# Product brief: collaborative arm for machine tending and screwdriving

**Who and why**
- Small workshops that load machines, drive screws and change jobs weekly. Operators work beside the arm, without a fence, and teach it by hand.

**What**
- A white six-axis collaborative robot arm, bolted upright to a bench.

**Targets**
- Payload 8 kg.
- Working range 850 mm, shoulder axis to last axis, arm stretched.
- Every joint reaches 120°/s. Five joints travel at least 280°; the tool joint makes at least one and a half turns.
- Arm at most 25 kg, so that it can be moved between benches.
- Foot within a Ø190 mm circle.
- No cable outside the arm.

**Safety**
- Feels a push anywhere along the arm.
- ISO 10218-1: no single fault may disable the stop or contact sensing.
- If power fails, the arm holds its load. A trapped person can be freed without power or tools.

**Fits to**
- Bench: four M8 on Ø140; two 6 mm pins on Ø144, midway between screws.
- Tools: ISO 9409-1-50-4-M6. Grippers take 24 V, up to 0.8 A, by an eight-pole M8 plug.
- Our cabinet: 48 V, 15 A steady, 25 A peak, EtherCAT and two stop lines, in one cable. Average draw 350 W.

**Environment**
- Indoors, with dust and coolant splashes.

**Business**
- 150 arms a year.
- Parts and labour at most €9,000 an arm.
- We are a small robot maker with a machine shop and four fitters. One-off tooling for the whole arm may cost €25,000.

The designer's answer:

# From 8 kg at 850 mm to six joints

## What the stretched arm asks of each joint
I split the range into 371 mm upper arm, 326 mm forearm and 153 mm wrist: 850 mm. The tool face stands another 128 mm off the last bend, so the payload's worst lever about the shoulder is 371 + 326 + √(153² + 128²) = 896 mm. The payload weighs 78.5 N and asks 70 N m there. With the arm's own weight I estimate 120 N m at J2, 64 at J3, 19 at J4 and 11 at J5.

J1 stands upright and lifts nothing. Bringing 8 kg at 0.9 m (6.5 kg m²) to 150°/s in 0.25 s takes 68 N m, plus the arm's share.

## Where the main choices fall

| Choice | Taken | Alternative at the brief's limits | Why it loses |
|---|---|---|---|
| Drives | in each joint | in the cabinet | J1 would pass 15 phase wires for J2 to J6, besides brake and sensor leads. Now it passes two power wires, one bus lead and its own sensor lead |
| Joint sizes | three | one large size | Gear, motor, bearing and brake weigh 1.93 kg large, 1.04 medium, 0.56 small. Six large add 5 kg: 27 kg |
| Contact sensing | torque sensor at each output | motor current | At 70 % gear efficiency, up to 2.4 × 100 × 0.3 = 72 N m can hide in friction: 80 N at the tool |
| Wrist | offset, one housing used three times | three axes meeting in a point | It needs differently shaped housings, and more patterns |
| Housings | sand-cast | die-cast | Six shapes share €25,000, about €4,200 each. That suits a pattern and core box, not a die |

J2, J3 and J4 are parallel. Shoulder, forearm and wrist housings are bends with a joint module across them, and a cover over the rear opens to the boards. Upper arm and elbow bolt to a joint's output instead.

## One joint module, three sizes
From the output back, each module has a torque sensor, lip seal, crossed roller bearing, 100:1 strain wave gear, frameless motor, brake and two boards, all round a hollow shaft. A strain wave gear gives the ratio in one stage and leaves the middle free for wires.

| Joint | Weight asks, N m | Rated / peak, N m | Gear rating | Brake × 100 | Sensor rim holds |
|---|---|---|---|---|---|
| J1, J2 | –, 120 | 168 / 336 | 178 | 250 | 520 |
| J3 | 64 | 80 / 160 | 87 | 140 | 265 |
| J4 to J6 | 19 at most | 29 / 58 | 52 | 50 | 83 |

Rated torque is motor torque × 100 × 0.7: 2.4 N m gives 168. A small module at J3 would fail, with 29 N m against 64.

**Screws.** The large rim has twelve M5 on Ø77. At 7.5 N m each clamps about 7.5 kN, so friction holds 12 × 7.5 × 0.15 × 38.5 = 520 N m. The gear cup's eight M6 on Ø40 hold only 260 N m, less than the peak, so four 5 mm spring pins share the load.

**Bearing.** J2's peak torque tilts J1's output: 2 × 336 / 0.0642 m = 10.5 kN, against a static rating of 20.9 kN.

**Centring.** Pilots with 0.01 mm of play centre the gear. The spring pin that lines up its bolt holes has play in two of the four pieces, so it can't pull the gear aside.

## Two measurements of everything
One magnetic ring turns with the motor. Another sits on the cable tube, which brings the output angle to the rear. Both read heads share the control board between them. Each torque sensor has two gauge bridges. Two processors each read one encoder and one bridge, compare, and can each open a stop relay.

## Holding and freeing the arm
A spring-applied disc brake closes when power goes; unlike a pin in a ratchet, it holds wherever the joint stops. At J2 to J6 a button on the brake opens it, under a cap that a fingernail prises off. J1's brake faces the bench, so a rod leads to a rubber button in the base's wall.

At every start the controller loads each closed brake, by motor and weight together, with 1.25 times what its joint asks when the load's centre is 100 mm ahead of the flange, and J1's like J2's. That lever adds 6 N m, so 126, 70 and 25 N m become 158, 88 and 31, against the 250, 140 and 50 that they hold. If a shaft turns, the arm won't start.

## Wires through turning joints
The average draw is 350 / 48 = 7.3 A. Power wires are 1.5 mm² as far as J3; beyond a 10 A fuse they are 0.75 mm². In J1 to J5 single wires wind loosely through the tube and are tied at both ends. J6 turns 360° each way, so it gets a slip ring.

## Shapes, materials and processes

| Pieces | Material | Process | What it asks of the shape |
|---|---|---|---|
| Base, shoulder, upper arm, elbow, forearm, three wrist housings | A356 | sand-cast, machined, painted | 4 mm walls (base 5), filleted webs, stock on seats |
| Seven covers, seven caps, six spouts | PA12 | sintered; covers and caps painted | 2.5 mm cover walls; no tooling, so hooks and undercuts are free |
| Motor and gear housings, bearing plates, seal rings, hubs, bells, collar | 6061 | turned, drilled, some milled | round sections, few chuckings |
| Tool flange | 7075 | turned, milled, nickel-plated | blind tool holes |
| Torque sensors, nut rings | 42CrMo4 | turned; sensors milled and plated | round-ended windows |
| Motor shafts, seal runners; cable tubes | stainless 303; 304 | turned; shafts also milled and ground | stepped seats |
| Bearing retainers; base plate | stainless 304; 5052 | laser-cut | flat, countersunk |
| Neck bands | 5052 | curled strip | spring shut over screw heads |
| Seam rings | felt | laser-cut | flat |
| Heat sinks | 6061 | milled | legs pass the brake |
| Boards | FR4 | etched, populated | round, notched for plugs |

The upper arm's plain 99 mm tube sees little: 336 N m / (π × 47.5² × 4 mm³) = 12 MPa. Its weak place is where the cover's opening ends. J1's torque bends it sideways there, so cast pads thicken the side walls inward at the seam's corners and run out at 1 in 4. The stress that remains there isn't worked out yet; it must be compared with the casting's fatigue strength before the pattern is made.

Gears, motors, roller and ball bearings, brakes, seals, encoder rings and connectors are bought. The gear sets are ordered with our flange, bolt circles and pin holes.

## Building and opening it
Each module is built and run in on the bench, then goes into its housing through the mouth. Work runs from the base outward. At J1, J4 and J5 the order is module, polished ring, next housing over a spigot, radial screws, band; at J2 and J3 the links bolt straight to the torque sensor. The harness is threaded as each link goes on; covers and caps come last. For service, taking out three or four M3 screws and lifting off a cover bares both boards of J2 to J6. J1 is reached through the foot, once the arm is unbolted from the bench; its boards lie 113 mm up a Ø106 opening, within a hand's reach.

## Check against the brief

| Target | Verdict |
|---|---|
| 8 kg | Met for steady torque, by calculation: rated torque is 1.25 times the need at J3, the tightest joint. With the load's centre 100 mm ahead of the flange, J3 needs about 70 of 80 N m, and J4 25 of 29. Not shown yet is that the closed housings shed the motors' heat at these torques: that needs a calculation and a heat run |
| 850 mm | Met: 850 |
| 120°/s | Met by motor speed: 150 at J1 and J2, 180 elsewhere |
| Travel | Met: 280° at J2 over a bench, 320° at J3, 350° at J1, J4 and J5, two turns at J6. The bench sets the base's height: with J2's axis 348 mm up, the elbow's axis at 140° is still 348 − 371 × cos 40° = 64 mm up, and its housing reaches about 56 mm below that. A base 371 × (cos 40° − cos 60°) = 99 mm lower would leave about 120° each way, 240° in all. The controller sets the limits; there are no hard stops |
| 25 kg | Met: estimated 22 kg |
| Ø190 foot, bench pattern | Met: Ø165, with matching holes |
| Tool face | Met but for one check: screws, pin, Ø31.5 recess and Ø63 boss comply. The sunk heads of the flange's twelve screws notch the boss's edge, each 4.3 mm wide, and leave three quarters of it to centre a tool. Its height of 2.5 mm has still to be checked, as a tool with a deeper rim would strike the flange |
| Gripper supply | Met by design: 24 V, 1 A, M8 socket |
| Teaching by hand | Provided for by a guiding button on the collar and the torque sensors in all six joints; how lightly the arm follows a hand is still to be tried |
| Cabinet | Met with a limit: at rated torque and top speed J1 and J2 together would deliver 2 × 628 W, and draw more, against a supply of 720 W. The controller shares the power. One 12-pole socket takes power, EtherCAT and both stop lines |
| 350 W average | To be tested |
| No outside cable | Met |
| Contact sensing, single faults | Partly missed: a push on the shoulder straight toward J1's axis turns no joint, so no sensor feels it. The shoulder itself can't move that way: does the buyer accept this? Sensing and torque-off have two channels, but each joint has one brake, which the controller tests at every start; to be tested and assessed. Relays must short a motor's phases whenever its torque goes off, so that a joint whose brake fails sinks instead of falling. Still to be checked: the relays' room on the drive boards, and the jolt to the gears when a motor is shorted at top speed |
| Holding, freeing | Brakes exceed the load at every joint. Freeing needs no tool, but someone must hold the arm up: about 120 / 0.896 = 134 N at the tool with J2 released. The shorted motor must keep a released joint from dropping, but it also resists whoever lifts the arm off a trapped person; how fast the joint sinks and how hard it is to lift have to be tested with 8 kg at full reach |
| Dust, splashes | Seams have felt, necks O-rings, covers foam; to be tested, no IP class claimed |
| €9,000, €25,000 | Not costed: parts, labour and tooling must be priced, and the four fitters' hours for 150 arms a year added up, before tooling is ordered. Sand casting, untooled covers, the shared wrist housing and a control board shared by four joints serve them |

Two more weak spots remain. The sensors' spokes also carry tilt, so their fatigue life and cross-talk need testing. The cored walls of upper arm and elbow pass the modules of J2 and J3 by only about 2 mm, so a shifted core must be milled free.

The model that follows doesn't have the motor relays yet. They hold up its release, since people work beside the arm; the check of the boss's height holds up only the tool flange.

design.py (build123d, millimetres) builds the pieces and their assembly, and ends with product, the parts list, where each made piece names the folder of its shop programs. Its other words: bodies: what moves as one, the first standing still; joins: how the copies of a body hold; joints: a tree, each at 0 in the pose drawn; couples: gears, screws, belts and cables; cables: drawn only; order: each copy with the way it comes from, and how far; show: about six seconds of the product at work; stands: false if it is held, hung or bolted down; mounted: what a wall, door or bench holds; carries: the load of its use; yearly: how many are made in a year; spec: the ratings, loads, sizes and flows of such a product; drives: what moves each axis; tools: tool points with their payload; unit: two parts of one bought reducer or screw. Part 1 of 3:

FILE: design.py
"""Six-axis collaborative arm: 8 kg payload, 850 mm working range, a torque sensor and a drive in every joint."""

import math
from functools import cache
from types import SimpleNamespace as Sizes

from build123d import *


# ================================================================ axes and pose
SHOULDER_HEIGHT = 348  # mounting face to J2; over a bench it gives J2 140 degrees each way
UPPER_ARM_LENGTH = 371  # J2 to J3
FOREARM_LENGTH = 326  # J3 to J4
WRIST_LENGTH = 153  # the forearm's axis to J5, and J4 to J6
UPPER_ARM_OFFSET = 128  # J1 to the upper arm's axis
FOREARM_OFFSET = 117  # from there back to the forearm's axis
TOOL_LENGTH = 128  # J5 to the tool face
POSE = (43.3, -53.6, 92.1, 49.8, -131.8, -1.5)  # J1 to J6, from the arm upright
LIMITS = (175, 175, 160, 175, 175, 360)  # to each side
SPEEDS = (150, 150, 180, 180, 180, 180)  # degrees a second
RATIO, EFFICIENCY, OVERLOAD = 100, 0.7, 2  # the drives give twice their rated current for a moment
PAYLOAD = 8

# ================================================================ standard parts and fits
PITCH = {2: 0.4, 2.5: 0.45, 3: 0.5, 4: 0.7, 5: 0.8, 6: 1, 8: 1, 12: 0.75}
CLEARANCE = {2: 2.4, 2.5: 2.9, 3: 3.4, 4: 4.5, 5: 5.5, 6: 6.6}
HEAD = {2.5: 4.5, 3: 5.5, 4: 7, 5: 8.5, 6: 10}  # ISO 4762
COUNTERBORE = {3: 6, 4: 8, 5: 9.5, 6: 10.5}
KEY = {2: 1.8, 2.5: 2, 3: 2.5, 4: 3, 5: 4, 6: 5}
SUNK_HEAD = 2.24  # ISO 10642, times the thread
SUNK_BY = 0.3
SLIP, PLATED_SLIP = 0.04, 0.1  # off the diameter of every spigot and bonded seat
CLOSE = 0.01  # off the diameter of the pilots that centre a gear
TIGHT, HUB_TIGHT = 0.01, 0.03  # on the diameter of a ground journal, and in a motor encoder ring's hub
CLAMP_GAP = 0.2  # behind whatever clamps a bearing ring; a ring may be 0.12 under its width
RUBBER_GRIP = 0.2  # on the radius of a seal's lip and of a grommet
PILOT = 1.5  # depth of the centring steps
DOWEL, DOWEL_LENGTH, NECK_DOWEL_LENGTH = 3, 6, 8
CORD, CORD_GROOVE_W, CORD_GROOVE_DEPTH = 1.5, 2, 1.2  # O-rings
BOARD_T = 1.6
POST_SCREW, POST_FLATS, POST_STUD = 2.5, 4.5, 6

# ================================================================ joint modules: three sizes
# z = 0 is the face that is bolted to the housing; the output is at +z, the boards are at -z.
REAR_WALL, WAVE_WASHER_T, BEARING_LIP, RACE_DEPTH = 4.5, 0.8, 1, 0.4
PLATE_FLANGE, RETAINER_T, RETAINER_SCREW, RETAINER_SCREW_LENGTH = 3, 1.5, 2, 5
HUB_PILOT, TUBE_SEAT, TUBE_JOURNAL, BUSH_LENGTH, GUSSET = 3, 10, 18, 8, 2.5
SENSOR_GAP, SENSOR_RECESS, SPOKES, HEAD_ROOM = 1.5, 1, 4, 1.1
BOSS_SCREWS, BOSS_PINS, PIN_GRIP, PIN_PLAY = 8, 4, 3, 0.3  # the pins stand PIN_GRIP into the nut ring, where they have play
STACK_PIN, STACK_PIN_WALL = 3, 0.6  # ISO 8752
SHAFT_FLAT, CIRCLIP_T = 0.8, 1.2
V_RING_SECTION, V_RING_H, RUNNER_T, RUNNER_SKIRT = 3, 4.5, 1.2, 2.5  # V-rings of the A series, as fitted, and the face that they run on
BRAKE_FOOT, ENCODER_T, ENCODER_GAP, OUTPUT_RING_T, BOARD_GAP = 2, 3, 1.5, 2.5, 6
POST_ANGLES, LEAD_ANGLE, BRAKE_LEAD_ANGLE = (60, 180, 300), 120, 240
RELEASE_ANGLE, RELEASE_PIN, RELEASE_HOLE, RELEASE_BUTTON_D, RELEASE_BUTTON_H, RELEASE_BUTTON_T = 205, 2.5, 3.4, 8, 4, 1.5
PLUNGER_ANGLE, PLUNGER_AT, PLUNGER_D, PLUNGER_OUT = 270, 6.5, 6, 1  # the second release, in the large brake's rim
NOTCH_W, NOTCH_DEPTH = 15, 7.5  # in the control board and the brake, for the motor's and the brake's plugs
PLUG_SLOT_L, PLUG_SLOT_W, PLUG_SLOT_R, PLUG_SLOT_IN = 14, 6.4, 2.1, 5  # in the motor housing, for the motor's MR30 plug of 12.4 x 5.2
SINK_W, SINK_R, SINK_LEGS, SINK_SHELF, SINK_SHELF_T, SINK_CHANNEL, SINK_CORNER = 38, 41.5, 32, 19.5, 4, 28, 4.1  # legs, shelf and channel begin that far from the axis
SINK_SCREW_AT, SINK_SCREW_LENGTH, SINK_SCREW_SEAT, SINK_COUNTERBORE = (35.3, 11.8), 25, 21, 5
TRANSISTOR_L, TRANSISTOR_ROW, TRANSISTOR_H, FILLER_T = 7, 35.4, 1, 0.5  # the room of the large drive board's six transistors, and the gap filler over them
BULKHEAD_T = 10
MAIN_WIRE_D, WRIST_WIRE_D, BUS_D, SIGNAL_D, BEND_RADII = 2.1, 1.7, 3, 1.6, 3.2  # the power wires are 1.5 mm2 up to J3, and 0.75 mm2 beyond its fuse
TIE_W, TIE_T, TIE_SPAN, TIE_HOLE = 2.5, 0.9, 9.4, 3.2
POWER_MOUTH, POWER_PLUG_LENGTH, POWER_PIN_LENGTH, POWER_PITCH, POWER_PLUG_H = 26.5, 6.5, 8, 5, 5.2  # XT30, lying on the back of a drive board
PLUG_HEIGHT, LEAD_PLUG_AT, BRAKE_PLUG_AT, LEAD_PLUG_HEIGHT = 2.3, 3.6, 4.1, 8
LANE, LAY_R = 8.2, 2.6  # the harness runs LANE behind the drive board, and winds through the cable tube on LAY_R
GROMMET_LENGTH, GROMMET_CUT, SLIP_RING_LENGTH, SLIP_RING_STEM = 12, 0.1, 22, 9.5
SPOUT_BORE, SPOUT_D, SPOUT_H, SPOUT_FLANGE, SPOUT_WALL, SPOUT_PLAY, SPOUT_GAP, SADDLE_ANGLE = 8.4, 11, 6.5, 1.5, 1, 0.15, 4, 110
SPOUT_LAND, SPOUT_BARB, SPOUT_BARB_W, KEYWAY_W, KEYWAY_OUT, KEYWAY_DEPTH = 9, 0.6, 3.6, 2.5, 1.5, 2  # its barbs catch behind a land in the sensor's bore, and its key lies in a keyway there


def module(**sizes):
    """A module's sizes, with the heights of its stack worked out."""
    j = Sizes(**sizes)
    j.rated = round(j.torque * RATIO * EFFICIENCY)
    j.peak = OVERLOAD * j.rated
    j.spline_z = j.flange_t - PILOT
    j.gear_housing_z = j.spline_z + j.spline_w - PILOT
    j.cup_z = j.spline_z + j.spline_w + j.cup
    j.roller_z = j.cup_z + j.shoulder
    j.clamp_z = j.roller_z + j.roller_w
    j.front_z = j.clamp_z + j.clamp_t
    j.output_z = j.front_z + SENSOR_GAP + j.sensor_t
    j.plate_z = j.spline_z - j.plate_t
    j.retainer_z = j.spline_z - 2
    j.front_ball_z = j.retainer_z - j.ball_w
    j.retainer_pcd, j.retainer_d = j.ball_od + 5, j.ball_od + 11.5
    j.can_top = j.flange_t - PLATE_FLANGE
    j.stack_z = j.plate_z - 1 - j.overhang - j.stack
    j.floor_z = j.stack_z - j.overhang - 1
    j.rear_z = j.floor_z - REAR_WALL
    j.rear_ball_z = j.floor_z - j.ball_w
    j.hub_z = j.rear_ball_z - WAVE_WASHER_T - BEARING_LIP
    j.brake_z = j.rear_z - j.brake_h
    j.motor_ring_z = j.brake_z - 0.5 - ENCODER_T
    j.shaft_z = j.motor_ring_z + 0.7
    j.control_z = j.motor_ring_z - ENCODER_GAP - BOARD_T
    j.tube_z = j.control_z - ENCODER_GAP - OUTPUT_RING_T
    j.drive_z = j.control_z - BOARD_GAP - BOARD_T
    j.circlip_z = j.spline_z + j.spline_w
    j.post = round(j.rear_z - BRAKE_FOOT - j.control_z - BOARD_T)
    j.tube_length = j.cup_z - HUB_PILOT + TUBE_SEAT - j.tube_z
    return j


LARGE = module(name="Large", gear=32, gear_rated=178, gear_grams=(235, 178, 260),
               od=102, pcd=94, screw=4, bolts=16, tie_length=70, mount_length=80, stack_pin=20, pilot=86, flange_t=8.5, plate_t=4,
               pd=81.28, spline_w=14, cup=23.8, cup_bore=83.5, boss=52, boss_t=7, boss_bore=26, boss_pcd=40, boss_screw=6, boss_length=45, nut_t=6, pin=5, pin_wall=1, pin_length=32, pin_pcd=42, shoulder=6.5,
               roller_d=50, roller_od=80, roller_w=13, roller_pitch=64.2, roller=4.9, roller_lip=70, roller_kn=20.9, roller_grams=(155, 115),
               clamp_t=6, seal_d=58, seal_od=70, seal_w=5, sensor_t=10, groove=3, window=(26, 34), spoke=6, rim_pcd=77, rim_screw=5, rim_bolts=12, rim_grip=8, rim_dowel=6.5, rim_bore=62,
               can=85, motor_od=80, stack=26, overhang=4.5, gap_d=58, rotor_bore=46, torque=2.4, rpm=2500, amps=15, motor_grams=(385, 95, 190),
               journal=25, shaft_bore=20, circlip_d=23.9, ball="6805", ball_od=37, ball_w=7, ball_hub=42, tube=18, tube_bore=16,
               brake_d=78, brake_h=14, brake_disc=58, brake_nm=2.5, brake_grams=(290, 30), post_pcd=70, lead_r=35, lead_d=4, notch_r=31.5, lead_notch_w=48, release_r=33, release_out=12,
               tie_r=23, board_d=78, control_d=78, bridge_r=23.5, power_angle=40, bus_angle=15, bus_loop=(13, 52, 0), bus_notch_r=29, bus_notch_w=32, encoder_d=34, pole=1.5, head_r=13.5)
MEDIUM = module(name="Medium", gear=25, gear_rated=87, gear_grams=(108, 84, 115),
                od=82, pcd=74, screw=4, bolts=12, tie_length=60, mount_length=70, stack_pin=16, pilot=67, flange_t=8, plate_t=3.5,
                pd=63.5, spline_w=10, cup=21.8, cup_bore=65, boss=40, boss_t=5, boss_bore=20, boss_pcd=30, boss_screw=5, boss_length=40, nut_t=7, pin=4, pin_wall=0.8, pin_length=28, pin_pcd=32, shoulder=7,
                roller_d=40, roller_od=65, roller_w=10, roller_pitch=52, roller=3.8, roller_lip=57, roller_kn=10.6, roller_grams=(93, 67),
                clamp_t=5, seal_d=48, seal_od=58, seal_w=4, sensor_t=9, groove=1.5, window=(20.5, 25.5), spoke=5, rim_pcd=59, rim_screw=4, rim_bolts=12, rim_grip=8, rim_dowel=30, rim_bore=47,
                can=66, motor_od=60, stack=26, overhang=4.5, gap_d=43, rotor_bore=33, torque=1.15, rpm=3000, amps=10, motor_grams=(230, 50, 115),
                journal=20, shaft_bore=16, circlip_d=19, ball="6704", ball_od=27, ball_w=4, ball_hub=31, tube=14, tube_bore=12,
                brake_d=62, brake_h=13, brake_disc=35, brake_nm=1.4, brake_grams=(170, 12), post_pcd=45, lead_r=25, lead_d=3.3, notch_r=22, lead_notch_w=NOTCH_W, release_r=21, release_out=15,
                tie_r=21.5, board_d=62, control_d=54, bridge_r=19, power_angle=33, bus_angle=17, bus_loop=(20, 42, 10), bus_notch_r=24.3, bus_notch_w=42, encoder_d=30, pole=1.28, head_r=11.25)
SMALL = module(name="Small", gear=20, gear_rated=52, gear_grams=(60, 48, 55),
               od=68, pcd=62, screw=3, bolts=12, tie_length=55, mount_length=65, stack_pin=14, pilot=56, flange_t=8, plate_t=3.5,
               pd=50.8, spline_w=7.5, cup=21.3, cup_bore=53, boss=32, boss_t=4.5, boss_bore=16, boss_pcd=23, boss_screw=4, boss_length=35, nut_t=6, pin=2.5, pin_wall=0.5, pin_length=24, pin_pcd=25, shoulder=5,
               roller_d=30, roller_od=55, roller_w=10, roller_pitch=42.1, roller=3.8, roller_lip=47, roller_kn=8.36, roller_grams=(71, 49),
               clamp_t=5, seal_d=38, seal_od=48, seal_w=4, sensor_t=8, groove=1.5, window=(16.5, 21), spoke=4, rim_pcd=49, rim_screw=3, rim_bolts=8, rim_grip=6, rim_dowel=11, rim_bore=39,
               can=55, motor_od=50, stack=14, overhang=4, gap_d=35, rotor_bore=26, torque=0.42, rpm=3800, amps=4.4, motor_grams=(84, 28, 49),
               journal=20, shaft_bore=16, circlip_d=19, ball="6704", ball_od=27, ball_w=4, ball_hub=31, tube=14, tube_bore=12,
               brake_d=53, brake_h=13, brake_disc=34, brake_nm=0.5, brake_grams=(100, 11), post_pcd=45, lead_r=21, lead_d=3, notch_r=19, lead_notch_w=NOTCH_W, release_r=21, release_out=9,
               tie_r=21.5, board_d=54, control_d=54, bridge_r=15.6, power_angle=33, bus_angle=17, bus_loop=(17, 46, 1), bus_notch_r=24.3, bus_notch_w=28, encoder_d=30, pole=1.28, head_r=11.25)

# ================================================================ housings
# Every housing is a bent shell. Its z runs along the joint's axis to the mouth, its x along the neck.
# back, top, side: its radii at the bend; square, full: how far its corner and its section stand out from round.
CAST_WALL, CAST_FILLET, COVER_WALL, CORED_UNDER = 4, 2, 2.5, 4
SEAM, FELT_T = 0.8, 1  # between two links, and the felt ring that is squeezed there
RUNNING_GAP = 1  # the least that is milled free round a module in the link that turns on it
COVER_GAP, COVER_CORNER, COVER_SCREW, COVER_HOLE, COVER_GRIP, LUG_W, LUG_H = 0.6, 5, 3, 3.6, 4, 9, 15
PAD_T, PAD_R, PAD_TAPER = 16, 10, 4  # the upper arm's side walls thicken inward at the corners of its cover's seam, where J1's torque bends it
WELL_LIP, WELL_NOTCH = 9, 5  # where a screw well grazes the skin, its lip ends that far from the seam, in a notch, and not in a feather edge
CAP_TILT, CAP_HEIGHT, CAP_BEVEL, CAP_RIM = 15, 3, 3, 2
CAP_LEDGE, CAP_GRIP, CAP_BARB, CAP_SKIN, CAP_SPIGOT, CAP_PLAY, CAP_BEAD = 4.5, 3.7, 0.6, 1.6, 3, 0.1, 2
PRY_W, PRY_DEPTH, PRY_H = 8, 1.2, 0.5  # under a cap's rim, at one hook
LARGE_CAP_R, SMALL_CAP_R = 29, 25.5
BAND_T, BAND_SEAT, BAND_GAP, BAND_PLAY, BAND_FREE = 0.8, 0.6, 0.5, 1, 40  # a band is drawn 0.2 into its seat, and curled 40 degrees further than it sits
BAND_LIP = 1  # on a bell, where it keeps the band from sliding off
PIN_AT, PIN_SLOT_W, PIN_SLOT_DEPTH = 3.5, 3.1, 5.5  # a pin in each spigot clocks the neck

# A neck slides over a spigot and takes radial screws, which a silver band hides
BASE_NECK = Sizes(r=56, band=23, width=17, spigot=100, screw=4, length=12, count=12, screw_at=8)
ARM_NECK = Sizes(r=49.5, band=21, width=21, spigot=89, screw=4, length=10, count=12, screw_at=8.5, bore=65)
WRIST_NECK = Sizes(r=41, band=15, width=15, spigot=73, screw=3, length=8, count=8, screw_at=5.5, bore=55)


class Shell(Sizes):
    """A housing's sizes."""

    __hash__ = object.__hash__
    trimmed_wells = ()
    padded = False


# holds: the module that is bolted in at mount_z, with its plugs turned by turn; turned_by: the module whose torque sensor is bolted on at face_z
SHOULDER = Shell(mouth_r=58.5, mouth_z=71, neck_r=BASE_NECK.r, neck_x=74, back=62, top=57.5, side=59, square=0.18, full=0.06,
                 cap_r=LARGE_CAP_R, cap_z=57.5, cap_up=9, cover_z=-20, cover_x=66, cover_screws=[(-29, 37), (-29, -37), (34, 36), (34, -36)],
                 neck=BASE_NECK, tube=None, holds=LARGE, turned_by=None, mount_z=34, turn=0)
FOREARM = Shell(mouth_r=47, mouth_z=57, neck_r=WRIST_NECK.r, neck_x=97, back=43, top=48, side=48, square=0.14, full=0.09,
                cap_r=LARGE_CAP_R, cap_z=37, cap_up=5, cover_z=-6, cover_x=52, cover_screws=[(42, 0), (-3, 41), (-3, -41)],
                neck=None, tube=WRIST_NECK, holds=MEDIUM, turned_by=None, mount_z=52, turn=-45)
WRIST = Shell(mouth_r=40, mouth_z=66, neck_r=WRIST_NECK.r, neck_x=48, back=51, top=42, side=44, square=0.1, full=0.04,
              cap_r=SMALL_CAP_R, cap_z=42.5, cap_up=-3, cover_z=-16, cover_x=42, cover_screws=[(-21, 28), (-21, -28), (24, 28), (24, -28)],
              neck=WRIST_NECK, tube=None, holds=SMALL, turned_by=None, mount_z=27.5, turn=0)
UPPER_ARM = Shell(mouth_r=SHOULDER.mouth_r, mouth_z=UPPER_ARM_OFFSET - SHOULDER.mouth_z - SEAM, neck_r=ARM_NECK.r, neck_x=106, back=55, top=56, side=57, square=0.09, full=0.06,
                  cap_r=LARGE_CAP_R, cap_z=48, cap_up=3.5, cover_z=-6, cover_x=58, cover_screws=[(-49, 0), (36, 34), (36, -34)],
                  neck=None, tube=ARM_NECK, holds=None, turned_by=LARGE, face_z=UPPER_ARM_OFFSET - SHOULDER.mount_z - LARGE.output_z, padded=True)
ELBOW = Shell(mouth_r=FOREARM.mouth_r, mouth_z=FOREARM_OFFSET - FOREARM.mouth_z - SEAM, neck_r=ARM_NECK.r, neck_x=52, back=51, top=54, side=52, square=0.08, full=0.04,
              cap_r=SMALL_CAP_R, cap_z=46, cap_up=4, cover_z=-18, cover_x=45, cover_screws=[(-43, 0), (25, 34), (25, -34)],
              neck=ARM_NECK, tube=None, holds=None, turned_by=MEDIUM, face_z=FOREARM_OFFSET - FOREARM.mount_z - MEDIUM.output_z)
FOREARM.trimmed_wells = FOREARM.cover_screws[1:]
UPPER_ARM.tube_x = UPPER_ARM_LENGTH - ELBOW.neck_x - ARM_NECK.width
FOREARM.tube_x = FOREARM_LENGTH - WRIST.neck_x - WRIST_NECK.width
SEAM_RINGS = {"Base": (105, 110), "Shoulder": (110, 116), "Elbow": (87, 93), "Wrist": (72, 78)}  # bore and outside

# ================================================================ base; its x points to the socket
BASE_HEIGHT, BASE_TOP_R, BASE_TOP_CHAMFER, BASE_FOOT_R, FOOT_T = 231, 56, 1, 83, 8.5
BASE_WALL, BASE_BORE, BASE_COLLAR, BASE_MOUNT_Z, BASE_OPENING = 5, 104, 12, 179.5, 106
SCALLOP_R, SCALLOP_AT, SCALLOP_DRAFT = 29, 89.5, 0.5  # over this height, more draft would thin the wall behind them
ANCHOR_PCD, ANCHOR_HOLE, ANCHOR_SEAT, ANCHOR_DOWEL = 140, 9, 17, 6  # four M8 bolts and two dowels
ANCHOR_SEAT_DEPTH, FOOT_BREAK = 1.5, 0.4  # the foot's cut edges are broken
SOCKET_ANGLE = -135
RECESS_AT, RECESS_W, RECESS_LOW, RECESS_HIGH, RECESS_PAD = 67, 29, 13, 58, 7
SOCKET_Z, SOCKET_W, SOCKET_H, SOCKET_T, SOCKET_BODY, SOCKET_DEPTH, EARTH_Z = 36, 20, 24, 3, 13, 9, 19
TERMINAL_T, TERMINAL_LENGTH, TERMINAL_BARREL = 0.8, 11, 3.2  # for the earth lead
BASE_PLATE_D, BASE_PLATE_T, BASE_PLATE_PCD = 128, 2, 118
RELEASE_ROD, BOOT_AT, BOOT_HOLE, BOOT_SEAT, BOOT_SEAT_DEPTH = 32, 66, 10, 14, 4  # J1's brake release, in the back wall

# ================================================================ polished rings and tool end
BASE_BELL_R, WRIST_BELL_R, BELL_CLEARANCE = 55, 39.5, 1
COLLAR_R, COLLAR_BORE, COLLAR_FLOOR, COLLAR_LIP, TOOL_BELL_PLATE = 37, 60, 4, 68, 2
FLANGE_R, FLANGE_T, FLANGE_PCD, FLANGE_SCREWS = 38.5, 7.5, 67, 12
TOOL_BOSS_D, TOOL_BOSS_H = 63, 2.5  # the flange's screw heads notch its edge
FLANGE_PILOT, TOOL_THREAD_DEPTH = 3.5, 8
FLANGE_DOWEL_ANGLE = 180 / FLANGE_SCREWS  # between two screws
FLANGE_SLOT_L, FLANGE_SLOT_W, FLANGE_SLOT_DEPTH = 4, DOWEL + SLIP, 3.3  # the pilot centres the flange, and the dowel, in a radial slot, only clocks it
TOOL_PCD, TOOL_THREAD, TOOL_RECESS, TOOL_RECESS_DEPTH, TOOL_PIN = 50, 6, 31.5, 6, 6  # ISO 9409-1-50-4-M6
TOOL_SOCKET_Z, TOOL_SOCKET_ANGLE, TOOL_SOCKET_THREAD = 105.5, 0, 8
BUTTON_ANGLE, BUTTON_THREAD = 180, 8  # for guiding by hand
TOOL_BOARD_D, TOOL_BOARD_BORE, TOOL_POST, TOOL_POST_PCD, TOOL_CABLE_HOLE = 50, 18, BOARD_GAP, 36, 20
COLLAR_SEAT, PANEL_THREAD_LENGTH, SOLDER_LUG = 1, 7, 3  # of tool socket and button
TOOL_PLUG_AT, TOOL_LEAD_PLUG_AT, TOOL_LEAD_RISE = 12, (4, 17.5), 6
TOOL_NOTCH_W, TOOL_NOTCHES, TOOL_LANES = 12, {TOOL_SOCKET_ANGLE: 19.5, BUTTON_ANGLE: 21.5}, {TOOL_SOCKET_ANGLE: 20.8, BUTTON_ANGLE: 22.4}  # the board's edge and the leads behind them
POLISHED_END = WRIST_LENGTH - WRIST.neck_x - WRIST_NECK.width  # along a wrist's axis
WRIST_OUTPUT = WRIST.mount_z + SMALL.output_z
COLLAR_END = TOOL_LENGTH - TOOL_BOSS_H - FLANGE_T
COLLAR_FLOOR_Z = WRIST_OUTPUT + TOOL_BELL_PLATE + COLLAR_FLOOR

# ================================================================ where each housing and each joint's output stands
BEND, FLIP = Rot(Y=90), Rot(X=180)
AT_BASE = Rot(Z=SOCKET_ANGLE)
AT_J1 = Rot(Z=POSE[0])
AT_SHOULDER = AT_J1 * Pos(Z=SHOULDER_HEIGHT) * BEND
AT_J2 = AT_SHOULDER * Rot(Z=180 + POSE[1])
AT_UPPER_ARM = AT_J2 * Pos(Z=UPPER_ARM_OFFSET) * FLIP
AT_ELBOW = AT_UPPER_ARM * Pos(X=UPPER_ARM_LENGTH) * Rot(Z=180)
AT_J3 = AT_ELBOW * Pos(Z=FOREARM_OFFSET) * FLIP
AT_FOREARM = AT_J3 * Rot(Z=180 + POSE[2])
AT_WRIST_1 = AT_FOREARM * Pos(X=FOREARM_LENGTH) * Rot(Z=180)
AT_J4 = AT_WRIST_1 * Rot(Z=180 + POSE[3])
AT_WRIST_2 = AT_J4 * Pos(Z=WRIST_LENGTH) * BEND
AT_J5 = AT_WRIST_2 * Rot(Z=180 + POSE[4])
AT_WRIST_3 = AT_J5 * Pos(Z=WRIST_LENGTH) * BEND
AT_J6 = AT_WRIST_3 * Rot(Z=180 + POSE[5])
AT_WRISTS = (AT_WRIST_1, AT_WRIST_2, AT_WRIST_3)

UP = (Align.CENTER, Align.CENTER, Align.MIN)
DOWN = (Align.CENTER, Align.CENTER, Align.MAX)


# ================================================================ features that many pieces share
def broken(points, size=0.3):
    """A half section (r, z) with its outside corners chamfered; a third number is that corner's own chamfer."""
    corners = [Vector(*p[:2]) for p in points]
    sense = sum(a.cross(b).Z for a, b in zip(corners, corners[1:] + corners[:1]))
    out = []
    for k, p in enumerate(corners):
        back, on = corners[k - 1] - p, corners[(k + 1) % len(corners)] - p
        c = points[k][2] if len(points[k]) > 2 else size
        square = abs(back.normalized().dot(on.normalized())) < 0.3
        if c and p.X and square and on.cross(back).Z * sense > 0 and min(back.length, on.length) > c + 0.35:
            out += [p + back.normalized() * c, p + on.normalized() * c]
        else:
            out.append(p)
    return [(round(p.X, 4), round(p.Y, 4)) for p in out]


def half(points, size=0.3):
    """The face that is revolved about z."""
    return Face(Wire.make_polygon([(r, 0, z) for r, z in broken(points, size)]))


def ring(bore, od, low, high):
    return [(bore / 2, low), (od / 2, low), (od / 2, high), (bore / 2, high)]


def circle_of(pcd, angles, z=0, facing=1):
    """Places on a bolt circle; their z points the way a screw's head does."""
    return [Rot(Z=a) * Pos(pcd / 2, 0, z) * (FLIP if facing < 0 else Pos()) for a in angles]


def spaced(count, start=0):
    return [(k + start) * 360 / count for k in range(count)]


def radial(r, angles, z):
    return [Rot(Z=a) * Pos(r, 0, z) * BEND for a in angles]


def drilled(places, d, depth, through=True, counterbore=None, countersink=0, thread=0, thread_depth=0, ream=False):
    """A row of a piece's hole table: holes that go down from their places."""
    return Sizes(places=places, d=d, depth=depth, through=through, counterbore=counterbore, countersink=countersink, thread=thread, thread_depth=thread_depth, ream=ream)


def tapped(places, size, depth, through=False, counterbore=None):
    core = round((size - PITCH[size]) * 20) / 20
    return drilled(places, core, depth + (0 if through else 3 * PITCH[size]), through, counterbore, thread=size, thread_depth=depth)


def reamed(places, d, depth, through=False):
    return drilled(places, d, depth, through, ream=True)


def hole(h):
    """What one hole of that row takes away."""
    steps = [(h.counterbore[0] / 2, h.counterbore[1])] if h.counterbore else []
    steps += [(h.thread / 2, h.thread_depth + 0.3 * h.through)] if h.thread else []
    steps += [] if h.thread and h.through else [(h.d / 2, h.depth + 0.3 * h.through)]
    steps += [(h.d / 2 - 0.1, h.depth + 0.6)] if h.ream and not h.through else []
    points, top = [(0, 0.2)], 0.2
    if h.countersink:
        points.append((h.countersink / 2 + top, top))
        top = (h.d - h.countersink) / 2
    for r, depth in steps:
        points += [(r, top), (r, -depth)]
        top = -depth
    points.append((0, top - (0 if h.through else 0.6 * steps[-1][0])))
    return Solid.revolve(half(points, 0), 360, Axis.Z)


def drill(table):
    """Cuts a hole table into the part that is being built."""
    add([place * hole(h) for h in table for place in h.places], mode=Mode.SUBTRACT)


def notch(angle, r, width):
    """From the radius r out through a round piece's rim."""
    with BuildSketch() as outline:
        with Locations(Rot(Z=angle) * Pos(X=r)):
            RectangleRounded(30, width, 1, align=(Align.MIN, Align.CENTER))
    return outline.sketch


def moved(table, by):
    return [Sizes(**{**vars(h), "places": [by * p for p in h.places]}) for h in table]


# ---------------------------------------------------------------- bolt patterns that two pieces share
def tie_angles(j):
    """Four screws hold a module together."""
    return spaced(4)


def mount_angles(j):
    """The other screws of the same circle hold it in its housing."""
    return [a for a in spaced(j.bolts) if a not in tie_angles(j)]


def mount_dowel(j, z=0, facing=1):
    return circle_of(j.pcd, [180 + 180 / j.bolts], z, facing)


def stack_pin_at(j, z=0, facing=1):
    """A spring pin lines up the bolt holes from motor housing to gear housing. It gives to the holes of gear housing and circular spline, and has play in the other two, so that the pilots alone centre the gear."""
    return circle_of(j.pcd, [180 / j.bolts], z, facing)


def seal_ring_dowel(j, z=0):
    return circle_of(j.pcd, [-180 / j.bolts], z)


def boss_pins(j, z=0, facing=1):
    """Spring pins share the torque from the flexspline through the hub to the sensor. They give to their holes, and so leave the centring to the pilots."""
    return circle_of(j.pin_pcd, spaced(BOSS_PINS), z, facing)


def retainer_screws(j, z=0):
    return circle_of(j.retainer_pcd, spaced(4, 0.5), z)


def rim_dowel(j, z=0, facing=1):
    return circle_of(j.rim_pcd, [j.rim_dowel], z, facing)


def boss_circle(j, z=0, facing=1):
    return circle_of(j.boss_pcd, spaced(BOSS_SCREWS, 0.5), z, facing)


def rim_circle(j, z=0, facing=1):
    return circle_of(j.rim_pcd, spaced(j.rim_bolts, 0.5), z, facing)


def dowel_hole(places):
    return reamed(places, DOWEL, DOWEL_LENGTH / 2 + 0.3)


def mount_holes(j):
    """In the bulkhead that a module is bolted to, with room for the tips of the module's own four screws."""
    return [tapped(circle_of(j.pcd, mount_angles(j)), j.screw, BULKHEAD_T, through=True), dowel_hole(mount_dowel(j)), drilled(circle_of(j.pcd, tie_angles(j)), CLEARANCE[j.screw], 1, through=False)]


def rim_holes(j, top):
    """In a piece that lies on a torque sensor at z = 0 and is that thick."""
    sunk = (COUNTERBORE[j.rim_screw], top - j.rim_grip) if top > j.rim_grip else None
    return [drilled(rim_circle(j, top), CLEARANCE[j.rim_screw], top, counterbore=sunk), dowel_hole(rim_dowel(j, 0, -1))]


def neck_screws(n, r):
    """z = 0 is the spigot's shoulder."""
    return radial(r, spaced(n.count), n.screw_at)


def pin_angle(n):
    return 180 / n.count


def neck_dowel(n, r):
    return radial(r, [pin_angle(n)], PIN_AT)


def spigot_holes(n):
    """All are blind, so that none passes the O-ring by."""
    through_neck = n.r - BAND_SEAT - SUNK_BY - n.spigot / 2
    depth = round(n.length - through_neck + 1.5 * PITCH[n.screw] + 0.1, 1)
    return [tapped(neck_screws(n, n.spigot / 2), n.screw, depth),
            reamed(neck_dowel(n, n.spigot / 2), DOWEL, round(NECK_DOWEL_LENGTH - through_neck + 0.3, 1))]


def neck_holes(n):
    r = n.r - BAND_SEAT
    return [drilled(neck_screws(n, r), CLEARANCE[n.screw], r - n.spigot / 2, countersink=SUNK_HEAD * n.screw + 2 * SUNK_BY)]


def cord_height(n):
    return n.width - 4


def spigot_outline(n, z=0):
    """From the shoulder at z up the spigot, past its O-ring groove, to its lead-in."""
    r, low = (n.spigot - SLIP) / 2, z + cord_height(n) - CORD_GROOVE_W / 2
    root = n.spigot / 2 - CORD_GROOVE_DEPTH
    return [(r, z), (r, low, 0), (root, low), (root, low + CORD_GROOVE_W), (r, low + CORD_GROOVE_W, 0), (r, z + n.width - 1, 0.6)]


# ================================================================ housings, covers, caps and bands
def oval(inner, outer, side, full):
    """One section of a shell, from a point inside the bend to a point outside it."""
    inner, outer = Vector(inner[0], 0, inner[1]), Vector(outer[0], 0, outer[1])

    def point(k):
        t = math.tau * k / 24
        swell = 1 + full * math.sin(2 * t) ** 2 * (1 - math.cos(t)) / 2
        return (inner + outer) / 2 + ((inner - outer) / 2 * math.cos(t) + Vector(0, side * math.sin(t), 0)) * swell

    way = lambda k: (point(k + 0.01) - point(k - 0.01)) * 50
    return Wire([Edge.make_spline([point(k + i) for i in range(9)], [way(k), way(k + 8)], parameters=list(range(9)), scale=False) for k in (0, 8, 16)])


def skin(s, wall=0):
    """A housing's outer body, lofted from the neck round the bend to the mouth; with a wall, the room inside it."""
    mouth, neck, back, top, side = (r - wall for r in (s.mouth_r, s.neck_r, s.back, s.top, s.side))
    arc, past, steps = (back + top) * math.pi / 4, bool(wall), 20
    ease = lambda u, hollow: u * u * (3 - 2 * u) if hollow else u * (2 - u)
    sections = []
    for k in range(10 if s.tube else 0):
        x = s.tube_x + (s.neck_x - s.tube_x) * k / 10
        sections.append(oval((x, neck), (x, -neck), neck, 0))
    for k in range(steps + 1):
        run, turn = (s.neck_x + arc + s.mouth_z) * k / steps, math.pi / 2 * k / steps
        if run < s.neck_x:
            e = ease(run / s.neck_x, s.tube)
            outer, wide = (s.neck_x - run, -neck - (back - neck) * e), neck + (side - neck) * e
        elif run < s.neck_x + arc:
            a = (run - s.neck_x) / arc * math.pi / 2
            e, swell = 1, 1 + s.square * math.sin(2 * a) ** 2
            outer, wide = (-top * swell * math.sin(a), -back * swell * math.cos(a)), side
        else:
            z = run - s.neck_x - arc
            e = ease(1 - z / s.mouth_z, top < mouth)
            outer, wide = (-mouth - (top - mouth) * e, z), mouth + (side - mouth) * e
        inner = (s.neck_x - (s.neck_x - mouth) * math.sin(turn), s.mouth_z - (s.mouth_z - neck) * math.cos(turn))
        dx, dz = past * (k == 0 and not s.tube), past * (k == steps)
        sections.append(oval((inner[0] + dx, inner[1] + dz), (outer[0] + dx, outer[1] + dz), wide, s.full * e * e))
    return Solid.make_loft(sections)


def cap_seat(s):
    """The flat on a cover's corner; its z points out."""
    return Rot(Y=180 + CAP_TILT) * Pos(s.cap_up, 0, s.cap_z)


def neck_end(s):
    """The end face of a housing's neck; its z points into the housing."""
    return Pos(X=s.neck_x + s.neck.width) * Rot(Y=-90)


def tube_end(s):
    """The shoulder at the far end of a long link; its z points out."""
    return Pos(X=s.tube_x) * Rot(Z=180) * Rot(Y=-90)


def sensor_face(s):
    return Pos(Z=s.face_z) * FLIP


def bulkhead(s):
    """The web across a housing that takes a module or a torque sensor: its rear and front height, its bore, and its seat with height and lead-in."""
    if s.holds:
        return Sizes(low=s.mount_z - BULKHEAD_T, high=s.mount_z + PILOT, bore=s.holds.can, seat=s.holds.od + 1, face=s.mount_z, lead_in=0)
    j = s.turned_by
    return Sizes(low=s.face_z - j.rim_grip - PILOT, high=s.face_z + PILOT, bore=j.rim_bore, seat=j.pilot, face=s.face_z, lead_in=0.4)


def cover_zone(s, less=0):
    """All that lies behind the cover's seam."""
    with BuildPart() as zone:
        with Locations((s.cover_x - less, 0, s.cover_z - less)):
            Box(200, 200, 80, align=(Align.MAX, Align.CENTER, Align.MAX))
        fillet(zone.edges().filter_by(Axis.Y).group_by(Axis.Z)[-1].sort_by(Axis.X)[-1], COVER_CORNER)
    return zone.part


def roots(room, z, bore):
    """The curves where a bulkhead's face at that height meets the wall."""
    level = [e for e in room.edges() if all(abs((e @ t).Z - z) < 0.001 for t in (0, 0.5, 1))]
    return [e for e in level if e.geom_type != GeomType.LINE and math.hypot((e @ 0.5).X, (e @ 0.5).Y) > bore / 2]


def housing_room(s):
    """The cored inside of a housing, which leaves its bulkhead, the lugs for the cover's screws, the pads at the seam's corners and a long link's end collar."""
    web = bulkhead(s)
    with BuildPart() as room:
        add(skin(s, CAST_WALL))
        if s.padded:
            with Locations(*(Pos(s.cover_x - COVER_CORNER, side * (s.side - PAD_T), s.cover_z - COVER_CORNER) * Rot(X=-90 * side) for side in (1, -1))):
                Cone(PAD_R, PAD_R + PAD_TAPER * PAD_T, PAD_T, align=UP, mode=Mode.SUBTRACT)
            fillet(room.faces().filter_by(GeomType.CONE).edges().filter_by(GeomType.BSPLINE), PAD_R)
        with BuildSketch(Plane.XY.offset(web.low)):
            with Locations((min(s.neck_x - 4, web.seat / 2 + 22), 0)):
                Rectangle(200, 200, align=(Align.MAX, Align.CENTER))
            Circle((web.bore - CORED_UNDER) / 2, mode=Mode.SUBTRACT)
        extrude(amount=web.high - web.low, mode=Mode.SUBTRACT)
        for z in (web.low, web.high):
            fillet(roots(room, z, web.bore), CAST_FILLET)
        with BuildSketch(Plane.XY.offset(s.cover_z - 4)):
            for x, y in s.cover_screws:
                wall = Vector(x, math.copysign(80, y)) if y or x > 0 else Vector(-80, 0)
                SlotCenterPoint((Vector(x, y) + wall) / 2, wall, LUG_W)
        extrude(amount=LUG_H + 4, mode=Mode.SUBTRACT)
        if s.tube:
            n = s.tube
            add(tube_end(s) * Solid.revolve(half([(n.bore / 2, 1), (n.bore / 2, -4), (n.r, -34), (n.r, 1)], 0), 360, Axis.Z), mode=Mode.SUBTRACT)
    return room.part


def cover_screws(s, z):
    return [Pos(x, y, z) * FLIP for x, y in s.cover_screws]


def housing_holes(s):
    table = [tapped(cover_screws(s, s.cover_z), COVER_SCREW, 9, counterbore=(COUNTERBORE[COVER_SCREW], PILOT))]
    table += moved(mount_holes(s.holds), Pos(Z=s.mount_z) * Rot(Z=s.turn)) if s.holds else moved(rim_holes(s.turned_by, s.turned_by.rim_grip + PILOT), sensor_face(s))
    return table + (moved(neck_holes(s.neck), neck_end(s)) if s.neck else moved(spigot_holes(s.tube), tube_end(s)))


def make_housing(s):
    web = bulkhead(s)
    with BuildPart() as housing:
        add(skin(s))
        add(housing_room(s), mode=Mode.SUBTRACT)
        add(cover_zone(s), mode=Mode.SUBTRACT)
        if n := s.neck:
            sleeve = [(n.spigot / 2, 0, 0.6), (n.r - BAND_SEAT, 0), (n.r - BAND_SEAT, n.width, 0), (n.spigot / 2, n.width, 0)]
            add(neck_end(s) * Solid.revolve(half(sleeve), 360, Axis.Z))
            with Locations(neck_end(s) * Rot(Z=pin_angle(n)) * Pos(X=n.r - 3)):
                Box(10, PIN_SLOT_W, 2 * PIN_SLOT_DEPTH, mode=Mode.SUBTRACT)
        else:
            n = s.tube
            spigot = [(n.bore / 2, 0, 0), (n.spigot / 2 - SLIP / 2, 0, 0), *spigot_outline(n)[1:], (n.bore / 2, n.width - 1, 0)]
            add(tube_end(s) * Solid.revolve(half(spigot), 360, Axis.Z))
        seat = [(0, web.low - 1), (web.bore / 2, web.low - 1), (web.bore / 2, web.face - 0.5), (web.bore / 2 + 0.5, web.face), (web.seat / 2, web.face),
                (web.seat / 2, web.high - web.lead_in), (web.seat / 2 + web.lead_in + 0.1, web.high + 0.1), (0, web.high + 0.1)]
        revolve(half(seat, 0), Axis.Z, mode=Mode.SUBTRACT)
        drill(housing_holes(s))
    return housing.part


def make_shoulder():
    return make_housing(SHOULDER)


def make_upper_arm():
    return make_housing(UPPER_ARM)


def make_elbow():
    return make_housing(ELBOW)


def make_forearm():
    return make_housing(FOREARM)


def make_wrist_housing():
    return make_housing(WRIST)


def screw_wells(s, d, z):
    """Round the cover's screws; that of a screw on the crown runs out through the skin as an open flute."""
    with BuildSketch(Plane.XY.offset(z)) as wells:
        for x, y in s.cover_screws:
            with Locations((x, y)):
                Circle(d / 2)
                if x < 0 and not y:
                    Rectangle(20, d, align=(Align.MAX, Align.CENTER))
    return wells.sketch


@cache
def cover_shell(s):
    """A cover's wall, its screw bosses and the ledge under its cap, a gasket's thickness short of the casting."""
    with BuildPart() as room:
        add(skin(s, COVER_WALL))
        with Locations(cap_seat(s) * Pos(Z=-CAP_GRIP)):
            Box(200, 200, 30, align=UP, mode=Mode.SUBTRACT)
        extrude(screw_wells(s, 10, s.cover_z + 1), amount=70, dir=(0, 0, -1), mode=Mode.SUBTRACT)
    with BuildPart() as shell:
        add(skin(s))
        add(room.part, mode=Mode.SUBTRACT)
        add(cover_zone(s, COVER_GAP), mode=Mode.INTERSECT)
    return shell.part


def make_cover(s):
    """Its bosses bottom in the casting, so that the screws don't crush the gasket."""
    with BuildPart() as cover:
        add(cover_shell(s))
        with Locations(cap_seat(s) * Pos(Z=-CAP_GRIP)):
            Cylinder(s.cap_r + CAP_RIM, 2 * CAP_GRIP, align=UP)
        with Locations(cap_seat(s)):
            Box(200, 200, 30, align=UP, mode=Mode.SUBTRACT)
            Cylinder(s.cap_r - CAP_LEDGE, 10, mode=Mode.SUBTRACT)
        with Locations(cap_seat(s) * Pos(Z=-CAP_GRIP)):
            Cylinder(s.cap_r - CAP_LEDGE + 1.2, 2.5, align=DOWN, mode=Mode.SUBTRACT)
        with Locations(*cover_screws(s, s.cover_z - COVER_GAP)):
            Cylinder(COUNTERBORE[COVER_SCREW] / 2 - 0.3, PILOT + COVER_GAP, align=DOWN)
            Cylinder(COVER_HOLE / 2, 3 * COVER_GRIP, mode=Mode.SUBTRACT)
        extrude(screw_wells(s, 7, s.cover_z - COVER_GRIP), amount=60, dir=(0, 0, -1), mode=Mode.SUBTRACT)
        for x, y in s.trimmed_wells:
            with BuildSketch(Plane.XZ.offset(-y)):
                with Locations((x, s.cover_z - WELL_LIP - 15)):
                    SlotOverall(30, WELL_NOTCH, rotation=90)
            extrude(amount=10, dir=(0, math.copysign(1, y), 0), mode=Mode.SUBTRACT)
    return cover.part


def make_cover_gasket(s):
    """A foam bead on the cover's rim, as squeezed"""
    on_seam = lambda p: p.Z > s.cover_z - COVER_GAP - 0.01 or p.X > s.cover_x - COVER_GAP - 0.01
    rim = [f for f in cover_shell(s).faces() if f.geom_type == GeomType.PLANE and on_seam(f.center()) or f.geom_type == GeomType.CYLINDER and abs(f.axis_of_rotation.direction.Y) > 0.99]
    with BuildPart() as gasket:
        extrude(rim, amount=COVER_GAP * math.sqrt(2), dir=Vector(1, 0, 1).normalized())
        with Locations(*cover_screws(s, s.cover_z)):
            Cylinder(COUNTERBORE[COVER_SCREW] / 2, 4 * COVER_GAP, mode=Mode.SUBTRACT)
    return gasket.part


def make_cap(r):
    """A bevelled disc with a ring groove; three spigot arcs centre it, and three hooks between them snap behind the cover's wall.
    Their backs are ramps, so a fingernail prises it off the brake's release button."""
    spigot, floor, catch = r - CAP_LEDGE - CAP_PLAY, CAP_HEIGHT - CAP_SKIN, -CAP_GRIP
    hook, groove = spigot - 0.05, round(0.62 * r)
    root = catch + r - CAP_LEDGE - hook
    with BuildPart() as cap:
        revolve(half([(0, 0), (hook - 2.5, 0), (hook - 2.5, floor), (spigot + CAP_BEAD + 0.4, floor), (spigot + CAP_BEAD + 0.4, 0), (r, 0), (r, 1), (r - CAP_BEVEL, CAP_HEIGHT), (groove + 0.6, CAP_HEIGHT),
                      (groove, CAP_HEIGHT - 0.5), (groove - 0.6, CAP_HEIGHT), (0, CAP_HEIGHT)], 0), Axis.Z)
        arm = half([(hook - 0.8, CAP_HEIGHT - 1), (hook, CAP_HEIGHT - 1), (hook, root), (hook + CAP_BARB, root - CAP_BARB), (hook + CAP_BARB, catch - 0.7), (hook - 0.1, catch - 2), (hook - 0.8, catch - 2)], 0)
        arc = half([(hook - 2.8, CAP_HEIGHT - 1), (spigot, CAP_HEIGHT - 1), (spigot, -CAP_SPIGOT, 0.6), (hook - 2.8, -CAP_SPIGOT)], 0)
        for angle in spaced(3):
            revolve(Rot(Z=angle - 8) * arm, Axis.Z, 16)
            revolve(Rot(Z=angle + 11) * arc, Axis.Z, 98)
        extrude(notch(0, r - PRY_DEPTH, PRY_W), amount=PRY_H, mode=Mode.SUBTRACT)
    return cap.part


def make_cap_gasket(r):
    """A foam bead under the cap's rim, as squeezed; it also keeps the hooks taut"""
    bore = 2 * (r - CAP_LEDGE + CAP_PLAY)
    with BuildPart() as gasket:
        revolve(half(ring(bore, bore + 2 * CAP_BEAD, 0, CAP_HEIGHT - CAP_SKIN), 0), Axis.Z)
    return gasket.part


def make_seam_ring(bore, od):
    """Oiled felt, stuck to a housing's mouth; the next link runs on it."""
    with BuildPart() as felt:
        Cylinder(od / 2, FELT_T, align=UP)
        Hole(bore / 2)
    return felt.part


def make_band(n):
    """A strip curled to a ring, which springs shut round the neck; it is sprung open to bare the screws."""
    with BuildPart() as band:
        gap = math.degrees(BAND_GAP / n.r)
        revolve(Rot(Z=gap / 2) * half(ring(2 * (n.r - BAND_T), 2 * n.r, n.width - n.band + BAND_PLAY / 2, n.width - BAND_PLAY / 2), 0), Axis.Z, 360 - gap)
    return band.part


# ================================================================ base
def base_radius(z):
    return BASE_FOOT_R + (BASE_TOP_R - BASE_FOOT_R) * z / BASE_HEIGHT


def base_body():
    """The flared cone with its four scallops."""
    with BuildPart() as body:
        revolve(half([(0, 0), (BASE_FOOT_R - 0.5, 0), (BASE_FOOT_R - 0.5, 2.5), (BASE_TOP_R, BASE_HEIGHT), (0, BASE_HEIGHT)], 0), Axis.Z)
        with Locations(*circle_of(2 * SCALLOP_AT, spaced(4, 0.5), FOOT_T)):
            Cone(SCALLOP_R, SCALLOP_R + BASE_HEIGHT * math.tan(math.radians(SCALLOP_DRAFT)), BASE_HEIGHT, align=UP, mode=Mode.SUBTRACT)
    return body.part

def base_room():
    """The cored inside: four lobes between the scallops, parted by the bulkhead."""
    inside = lambda z: (base_radius(z) - BASE_WALL, z)
    low, high, collar = BASE_MOUNT_Z - BULKHEAD_T, BASE_MOUNT_Z + PILOT, BASE_HEIGHT - BASE_COLLAR
    bore, mouth = (LARGE.can - CORED_UNDER) / 2, (BASE_BORE - CORED_UNDER) / 2
    with BuildPart() as room:
        revolve(half([(0, 0), (BASE_OPENING / 2, 0), (BASE_OPENING / 2, FOOT_T), inside(FOOT_T), inside(low), (bore, low), (bore, high), inside(high),
                      inside(collar - 4), (mouth, collar), (mouth, BASE_HEIGHT), (0, BASE_HEIGHT)], 0), Axis.Z)
        with PolarLocations(SCALLOP_AT, 4, 45):
            Cylinder(SCALLOP_R + BASE_WALL + 1.5, BASE_HEIGHT, align=UP, mode=Mode.SUBTRACT)
        with Locations((RECESS_AT - RECESS_PAD, 0, 0)):
            Box(30, RECESS_W + 2 * BASE_WALL, RECESS_HIGH + BASE_WALL, align=(Align.MIN, Align.CENTER, Align.MIN), mode=Mode.SUBTRACT)
        for z in (low, high):
            fillet(roots(room, z, LARGE.can), CAST_FILLET)
    return room.part


def on_recess(y, z, out=0):
    return Pos(RECESS_AT + out, y, z) * BEND


def socket_screws(out=0):
    return [on_recess(side * (SOCKET_W / 2 - 3.5), SOCKET_Z + side * (SOCKET_H / 2 - 2.8), out) for side in (1, -1)]


def base_plate_screws(z):
    return circle_of(BASE_PLATE_PCD, spaced(4), z, -1)


def on_release(r):
    """On the line from the plunger of J1's brake out through the wall."""
    return radial(r, [PLUNGER_ANGLE], BASE_MOUNT_Z + LARGE.rear_z - PLUNGER_AT)


def anchor_mouths(z, facing):
    return drilled(circle_of(ANCHOR_PCD, spaced(4, 0.5), z, facing), ANCHOR_HOLE, 1, countersink=ANCHOR_HOLE + 2 * FOOT_BREAK)


def base_holes():
    anchors = circle_of(ANCHOR_PCD, spaced(4, 0.5), FOOT_T)
    return [*moved(mount_holes(LARGE), Pos(Z=BASE_MOUNT_Z)),
            drilled(anchors, ANCHOR_HOLE, FOOT_T, counterbore=(ANCHOR_SEAT, ANCHOR_SEAT_DEPTH)), anchor_mouths(FOOT_T - ANCHOR_SEAT_DEPTH, 1), anchor_mouths(0, -1),
            reamed(circle_of(ANCHOR_PCD + 4, (90, 270), 0, -1), ANCHOR_DOWEL, 5),
            tapped(base_plate_screws(BASE_PLATE_T + 0.2), 3, FOOT_T - BASE_PLATE_T - 0.2, through=True),
            tapped(socket_screws(), POST_SCREW, RECESS_PAD, through=True),
            tapped([on_recess(0, EARTH_Z)], 4, RECESS_PAD, through=True),
            drilled(on_release(BOOT_AT + BOOT_SEAT_DEPTH), BOOT_HOLE, BOOT_SEAT_DEPTH + BASE_WALL, counterbore=(BOOT_SEAT, BOOT_SEAT_DEPTH))]


def recess_outline():
    """Across y and up z: an arch."""
    with BuildSketch() as arch:
        with Locations((0, RECESS_LOW)):
            Rectangle(RECESS_W, RECESS_HIGH - RECESS_LOW, align=(Align.CENTER, Align.MIN))
        fillet(arch.vertices().group_by(Axis.Y)[-1], RECESS_W / 2 - 2)
        fillet(arch.vertices().group_by(Axis.Y)[0], 4.5)
    return arch.sketch


def make_base():
    with BuildPart() as base:
        add(base_body())
        add(base_room(), mode=Mode.SUBTRACT)
        r, seat, high = LARGE.can / 2, (LARGE.od + 1) / 2, BASE_MOUNT_Z + PILOT
        revolve(half([(0, BASE_MOUNT_Z - BULKHEAD_T - 1), (r, BASE_MOUNT_Z - BULKHEAD_T - 1), (r, BASE_MOUNT_Z - 0.5), (r + 0.5, BASE_MOUNT_Z), (seat, BASE_MOUNT_Z), (seat, high + 1),
                      (BASE_BORE / 2, high + 1), (BASE_BORE / 2, BASE_HEIGHT - 0.5), (BASE_BORE / 2 + 0.5, BASE_HEIGHT), (0, BASE_HEIGHT)], 0), Axis.Z, mode=Mode.SUBTRACT)
        edge = BASE_TOP_R - BASE_TOP_CHAMFER
        revolve(half([(edge - 1, BASE_HEIGHT + 1), (edge + 3, BASE_HEIGHT - 3), (edge + 3, BASE_HEIGHT + 1)], 0), Axis.Z, mode=Mode.SUBTRACT)
        Cylinder(BASE_PLATE_D / 2 + 0.25, BASE_PLATE_T + 0.2, align=UP, mode=Mode.SUBTRACT)
        chamfer(base.faces().sort_by(Axis.Z)[0].edges(), FOOT_BREAK)
        extrude(Plane.YZ.offset(RECESS_AT) * recess_outline(), amount=20, dir=(1, 0, 0), mode=Mode.SUBTRACT)
        with BuildSketch(Plane.YZ.offset(RECESS_AT)):
            with Locations((0, SOCKET_Z)):
                RectangleRounded(SOCKET_BODY + 0.4, SOCKET_BODY + 0.4, 3.2)
        extrude(amount=-RECESS_PAD - 1, mode=Mode.SUBTRACT)
        drill(base_holes())
    return base.part


def base_plate_holes():
    return [drilled(base_plate_screws(0), CLEARANCE[3], BASE_PLATE_T, countersink=SUNK_HEAD * 3)]


def make_base_plate():
    with BuildPart() as plate:
        Cylinder(BASE_PLATE_D / 2, BASE_PLATE_T, align=UP)
        drill(base_plate_holes())
    return plate.part


def make_base_socket():
    """Push-pull socket for power, bus and stop lines; z = 0 is the back of its flange."""
    with BuildPart() as socket:
        with BuildSketch():
            RectangleRounded(SOCKET_H, SOCKET_W, 2)
        extrude(amount=SOCKET_T)
        with BuildSketch():
            RectangleRounded(SOCKET_BODY, SOCKET_BODY, 3)
        extrude(amount=-SOCKET_DEPTH)
        with BuildSketch(Plane.XY.offset(SOCKET_T)):  # the keyed mouth
            RectangleRounded(SOCKET_BODY - 2.5, SOCKET_BODY - 2.5, 2)
            with Locations((SOCKET_BODY / 2 - 1.5, 0)):
                Rectangle(2, 2, mode=Mode.SUBTRACT)
        extrude(amount=-8, mode=Mode.SUBTRACT)
        with Locations((0, 0, SOCKET_T - 8)):
            with GridLocations(2.2, 2.2, 3, 4):
                Cylinder(0.45, 5, align=UP)
        drill([drilled([on_recess(0, SOCKET_Z).inverse() * p for p in socket_screws(SOCKET_T)], CLEARANCE[POST_SCREW], SOCKET_T, counterbore=(4.8, 1.5))])
    return socket.part


def make_release_boot():
    """It seals the wall round the rod that releases J1's brake, and is the button; z = 0 lies on its seat"""
    r, bore, tip = BOOT_HOLE / 2 + RUBBER_GRIP, 2.9, LARGE.brake_d / 2 + PLUNGER_OUT + RELEASE_ROD - BOOT_AT
    with BuildPart() as boot:
        revolve(half([(bore, -BASE_WALL), (r, -BASE_WALL, 0.8), (r, 0), (BOOT_SEAT / 2 - 0.3, 0), (BOOT_SEAT / 2 - 0.3, 1.2), (r, 1.2), (bore + 1, tip), (bore, tip + 1), (0, tip + 1),
                      (0, tip), (bore, tip), (r - 1, 1.2), (r - 1, 0), (bore, -1.5)]), Axis.Z)
    return boot.part


def make_earth_terminal():
    """z = 0 lies on the base's wall; the barrel points along -y."""
    with BuildPart() as terminal:
        with BuildSketch():
            Circle(4)
            Rectangle(3.4, TERMINAL_LENGTH, align=(Align.CENTER, Align.MAX))
            Circle(2.15, mode=Mode.SUBTRACT)
        extrude(amount=TERMINAL_T)
        with BuildSketch(Plane.XZ.offset(TERMINAL_LENGTH)):
            with Locations((0, TERMINAL_BARREL / 2)):
                Circle(TERMINAL_BARREL / 2)
                Circle(SIGNAL_D / 2, mode=Mode.SUBTRACT)
        extrude(amount=-5)
    return terminal.part


# ================================================================ polished rings and tool end; z = 0 lies on the torque sensor
def bell_skirt(j, r, low):
    """From the bore over the sensor, down inside the skirt, to the skirt's outer lower edge."""
    shoulder = j.front_z + j.screw + BELL_CLEARANCE - j.output_z
    inside = j.od / 2 + BELL_CLEARANCE
    return [(j.rim_bore / 2, 0), (j.pilot / 2, 0), (j.pilot / 2, shoulder, 0.5), (inside, shoulder), (inside, low), (r, low)]


BASE_OUTPUT = BASE_MOUNT_Z + LARGE.output_z
BASE_BELL = Sizes(j=LARGE, neck=BASE_NECK, r=BASE_BELL_R, low=BASE_HEIGHT + SEAM - BASE_OUTPUT, step=SHOULDER_HEIGHT - SHOULDER.neck_x - BASE_NECK.width - BASE_OUTPUT)
WRIST_BELL = Sizes(j=SMALL, neck=WRIST_NECK, r=WRIST_BELL_R, low=WRIST.mouth_z + SEAM - WRIST_OUTPUT, step=POLISHED_END - WRIST_OUTPUT)


def bell_section(b):
    lip, r = b.step + b.neck.width - b.neck.band, b.neck.r
    under_band = [(b.r, lip), (b.r, b.step)] if lip < b.step else []
    return [*bell_skirt(b.j, b.r, b.low), (b.r, lip - BAND_LIP - r + b.r), (r, lip - BAND_LIP), (r, lip, 0.2), *under_band,
            *spigot_outline(b.neck, b.step), (b.j.rim_bore / 2, b.step + b.neck.width - 1, 1)]


def bell_holes(b):
    return rim_holes(b.j, b.step + b.neck.width - 1) + moved(spigot_holes(b.neck), Pos(Z=b.step))


def make_bell(b):
    """The polished ring of a joint: it turns with the output and carries the next housing."""
    with BuildPart() as bell:
        revolve(half(bell_section(b)), Axis.Z)
        drill(bell_holes(b))
    return bell.part


def tool_bell_section():
    b, lip = WRIST_BELL, (COLLAR_LIP - SLIP) / 2
    return [*bell_skirt(SMALL, b.r, b.low), (b.r, b.step), (lip, b.step), (lip, TOOL_BELL_PLATE, 0.5), (SMALL.rim_bore / 2, TOOL_BELL_PLATE)]


def tool_bell_holes():
    return [drilled(rim_circle(SMALL, TOOL_BELL_PLATE), CLEARANCE[SMALL.rim_screw], TOOL_BELL_PLATE), reamed(rim_dowel(SMALL, TOOL_BELL_PLATE), DOWEL, TOOL_BELL_PLATE, through=True)]


def make_tool_bell():
    with BuildPart() as bell:
        revolve(half(tool_bell_section()), Axis.Z)
        drill(tool_bell_holes())
    return bell.part


def collar_section():
    low, floor, top = WRIST_BELL.step + 0.2, TOOL_BELL_PLATE + COLLAR_FLOOR, COLLAR_END - WRIST_OUTPUT
    return [(TOOL_CABLE_HOLE / 2, TOOL_BELL_PLATE, 0.6), (COLLAR_LIP / 2, TOOL_BELL_PLATE), (COLLAR_LIP / 2, low, 0.5), (COLLAR_R, low), (COLLAR_R, top),
            (COLLAR_BORE / 2, top, 0.5), (COLLAR_BORE / 2, floor), (TOOL_CABLE_HOLE / 2, floor, 0.6)]


def flange_circle(z):
    return circle_of(FLANGE_PCD, spaced(FLANGE_SCREWS), z)


def flange_dowel(z):
    return circle_of(FLANGE_PCD, [FLANGE_DOWEL_ANGLE], z)


def flange_slot():
    return Rot(Z=FLANGE_DOWEL_ANGLE) * Pos(X=FLANGE_PCD / 2)
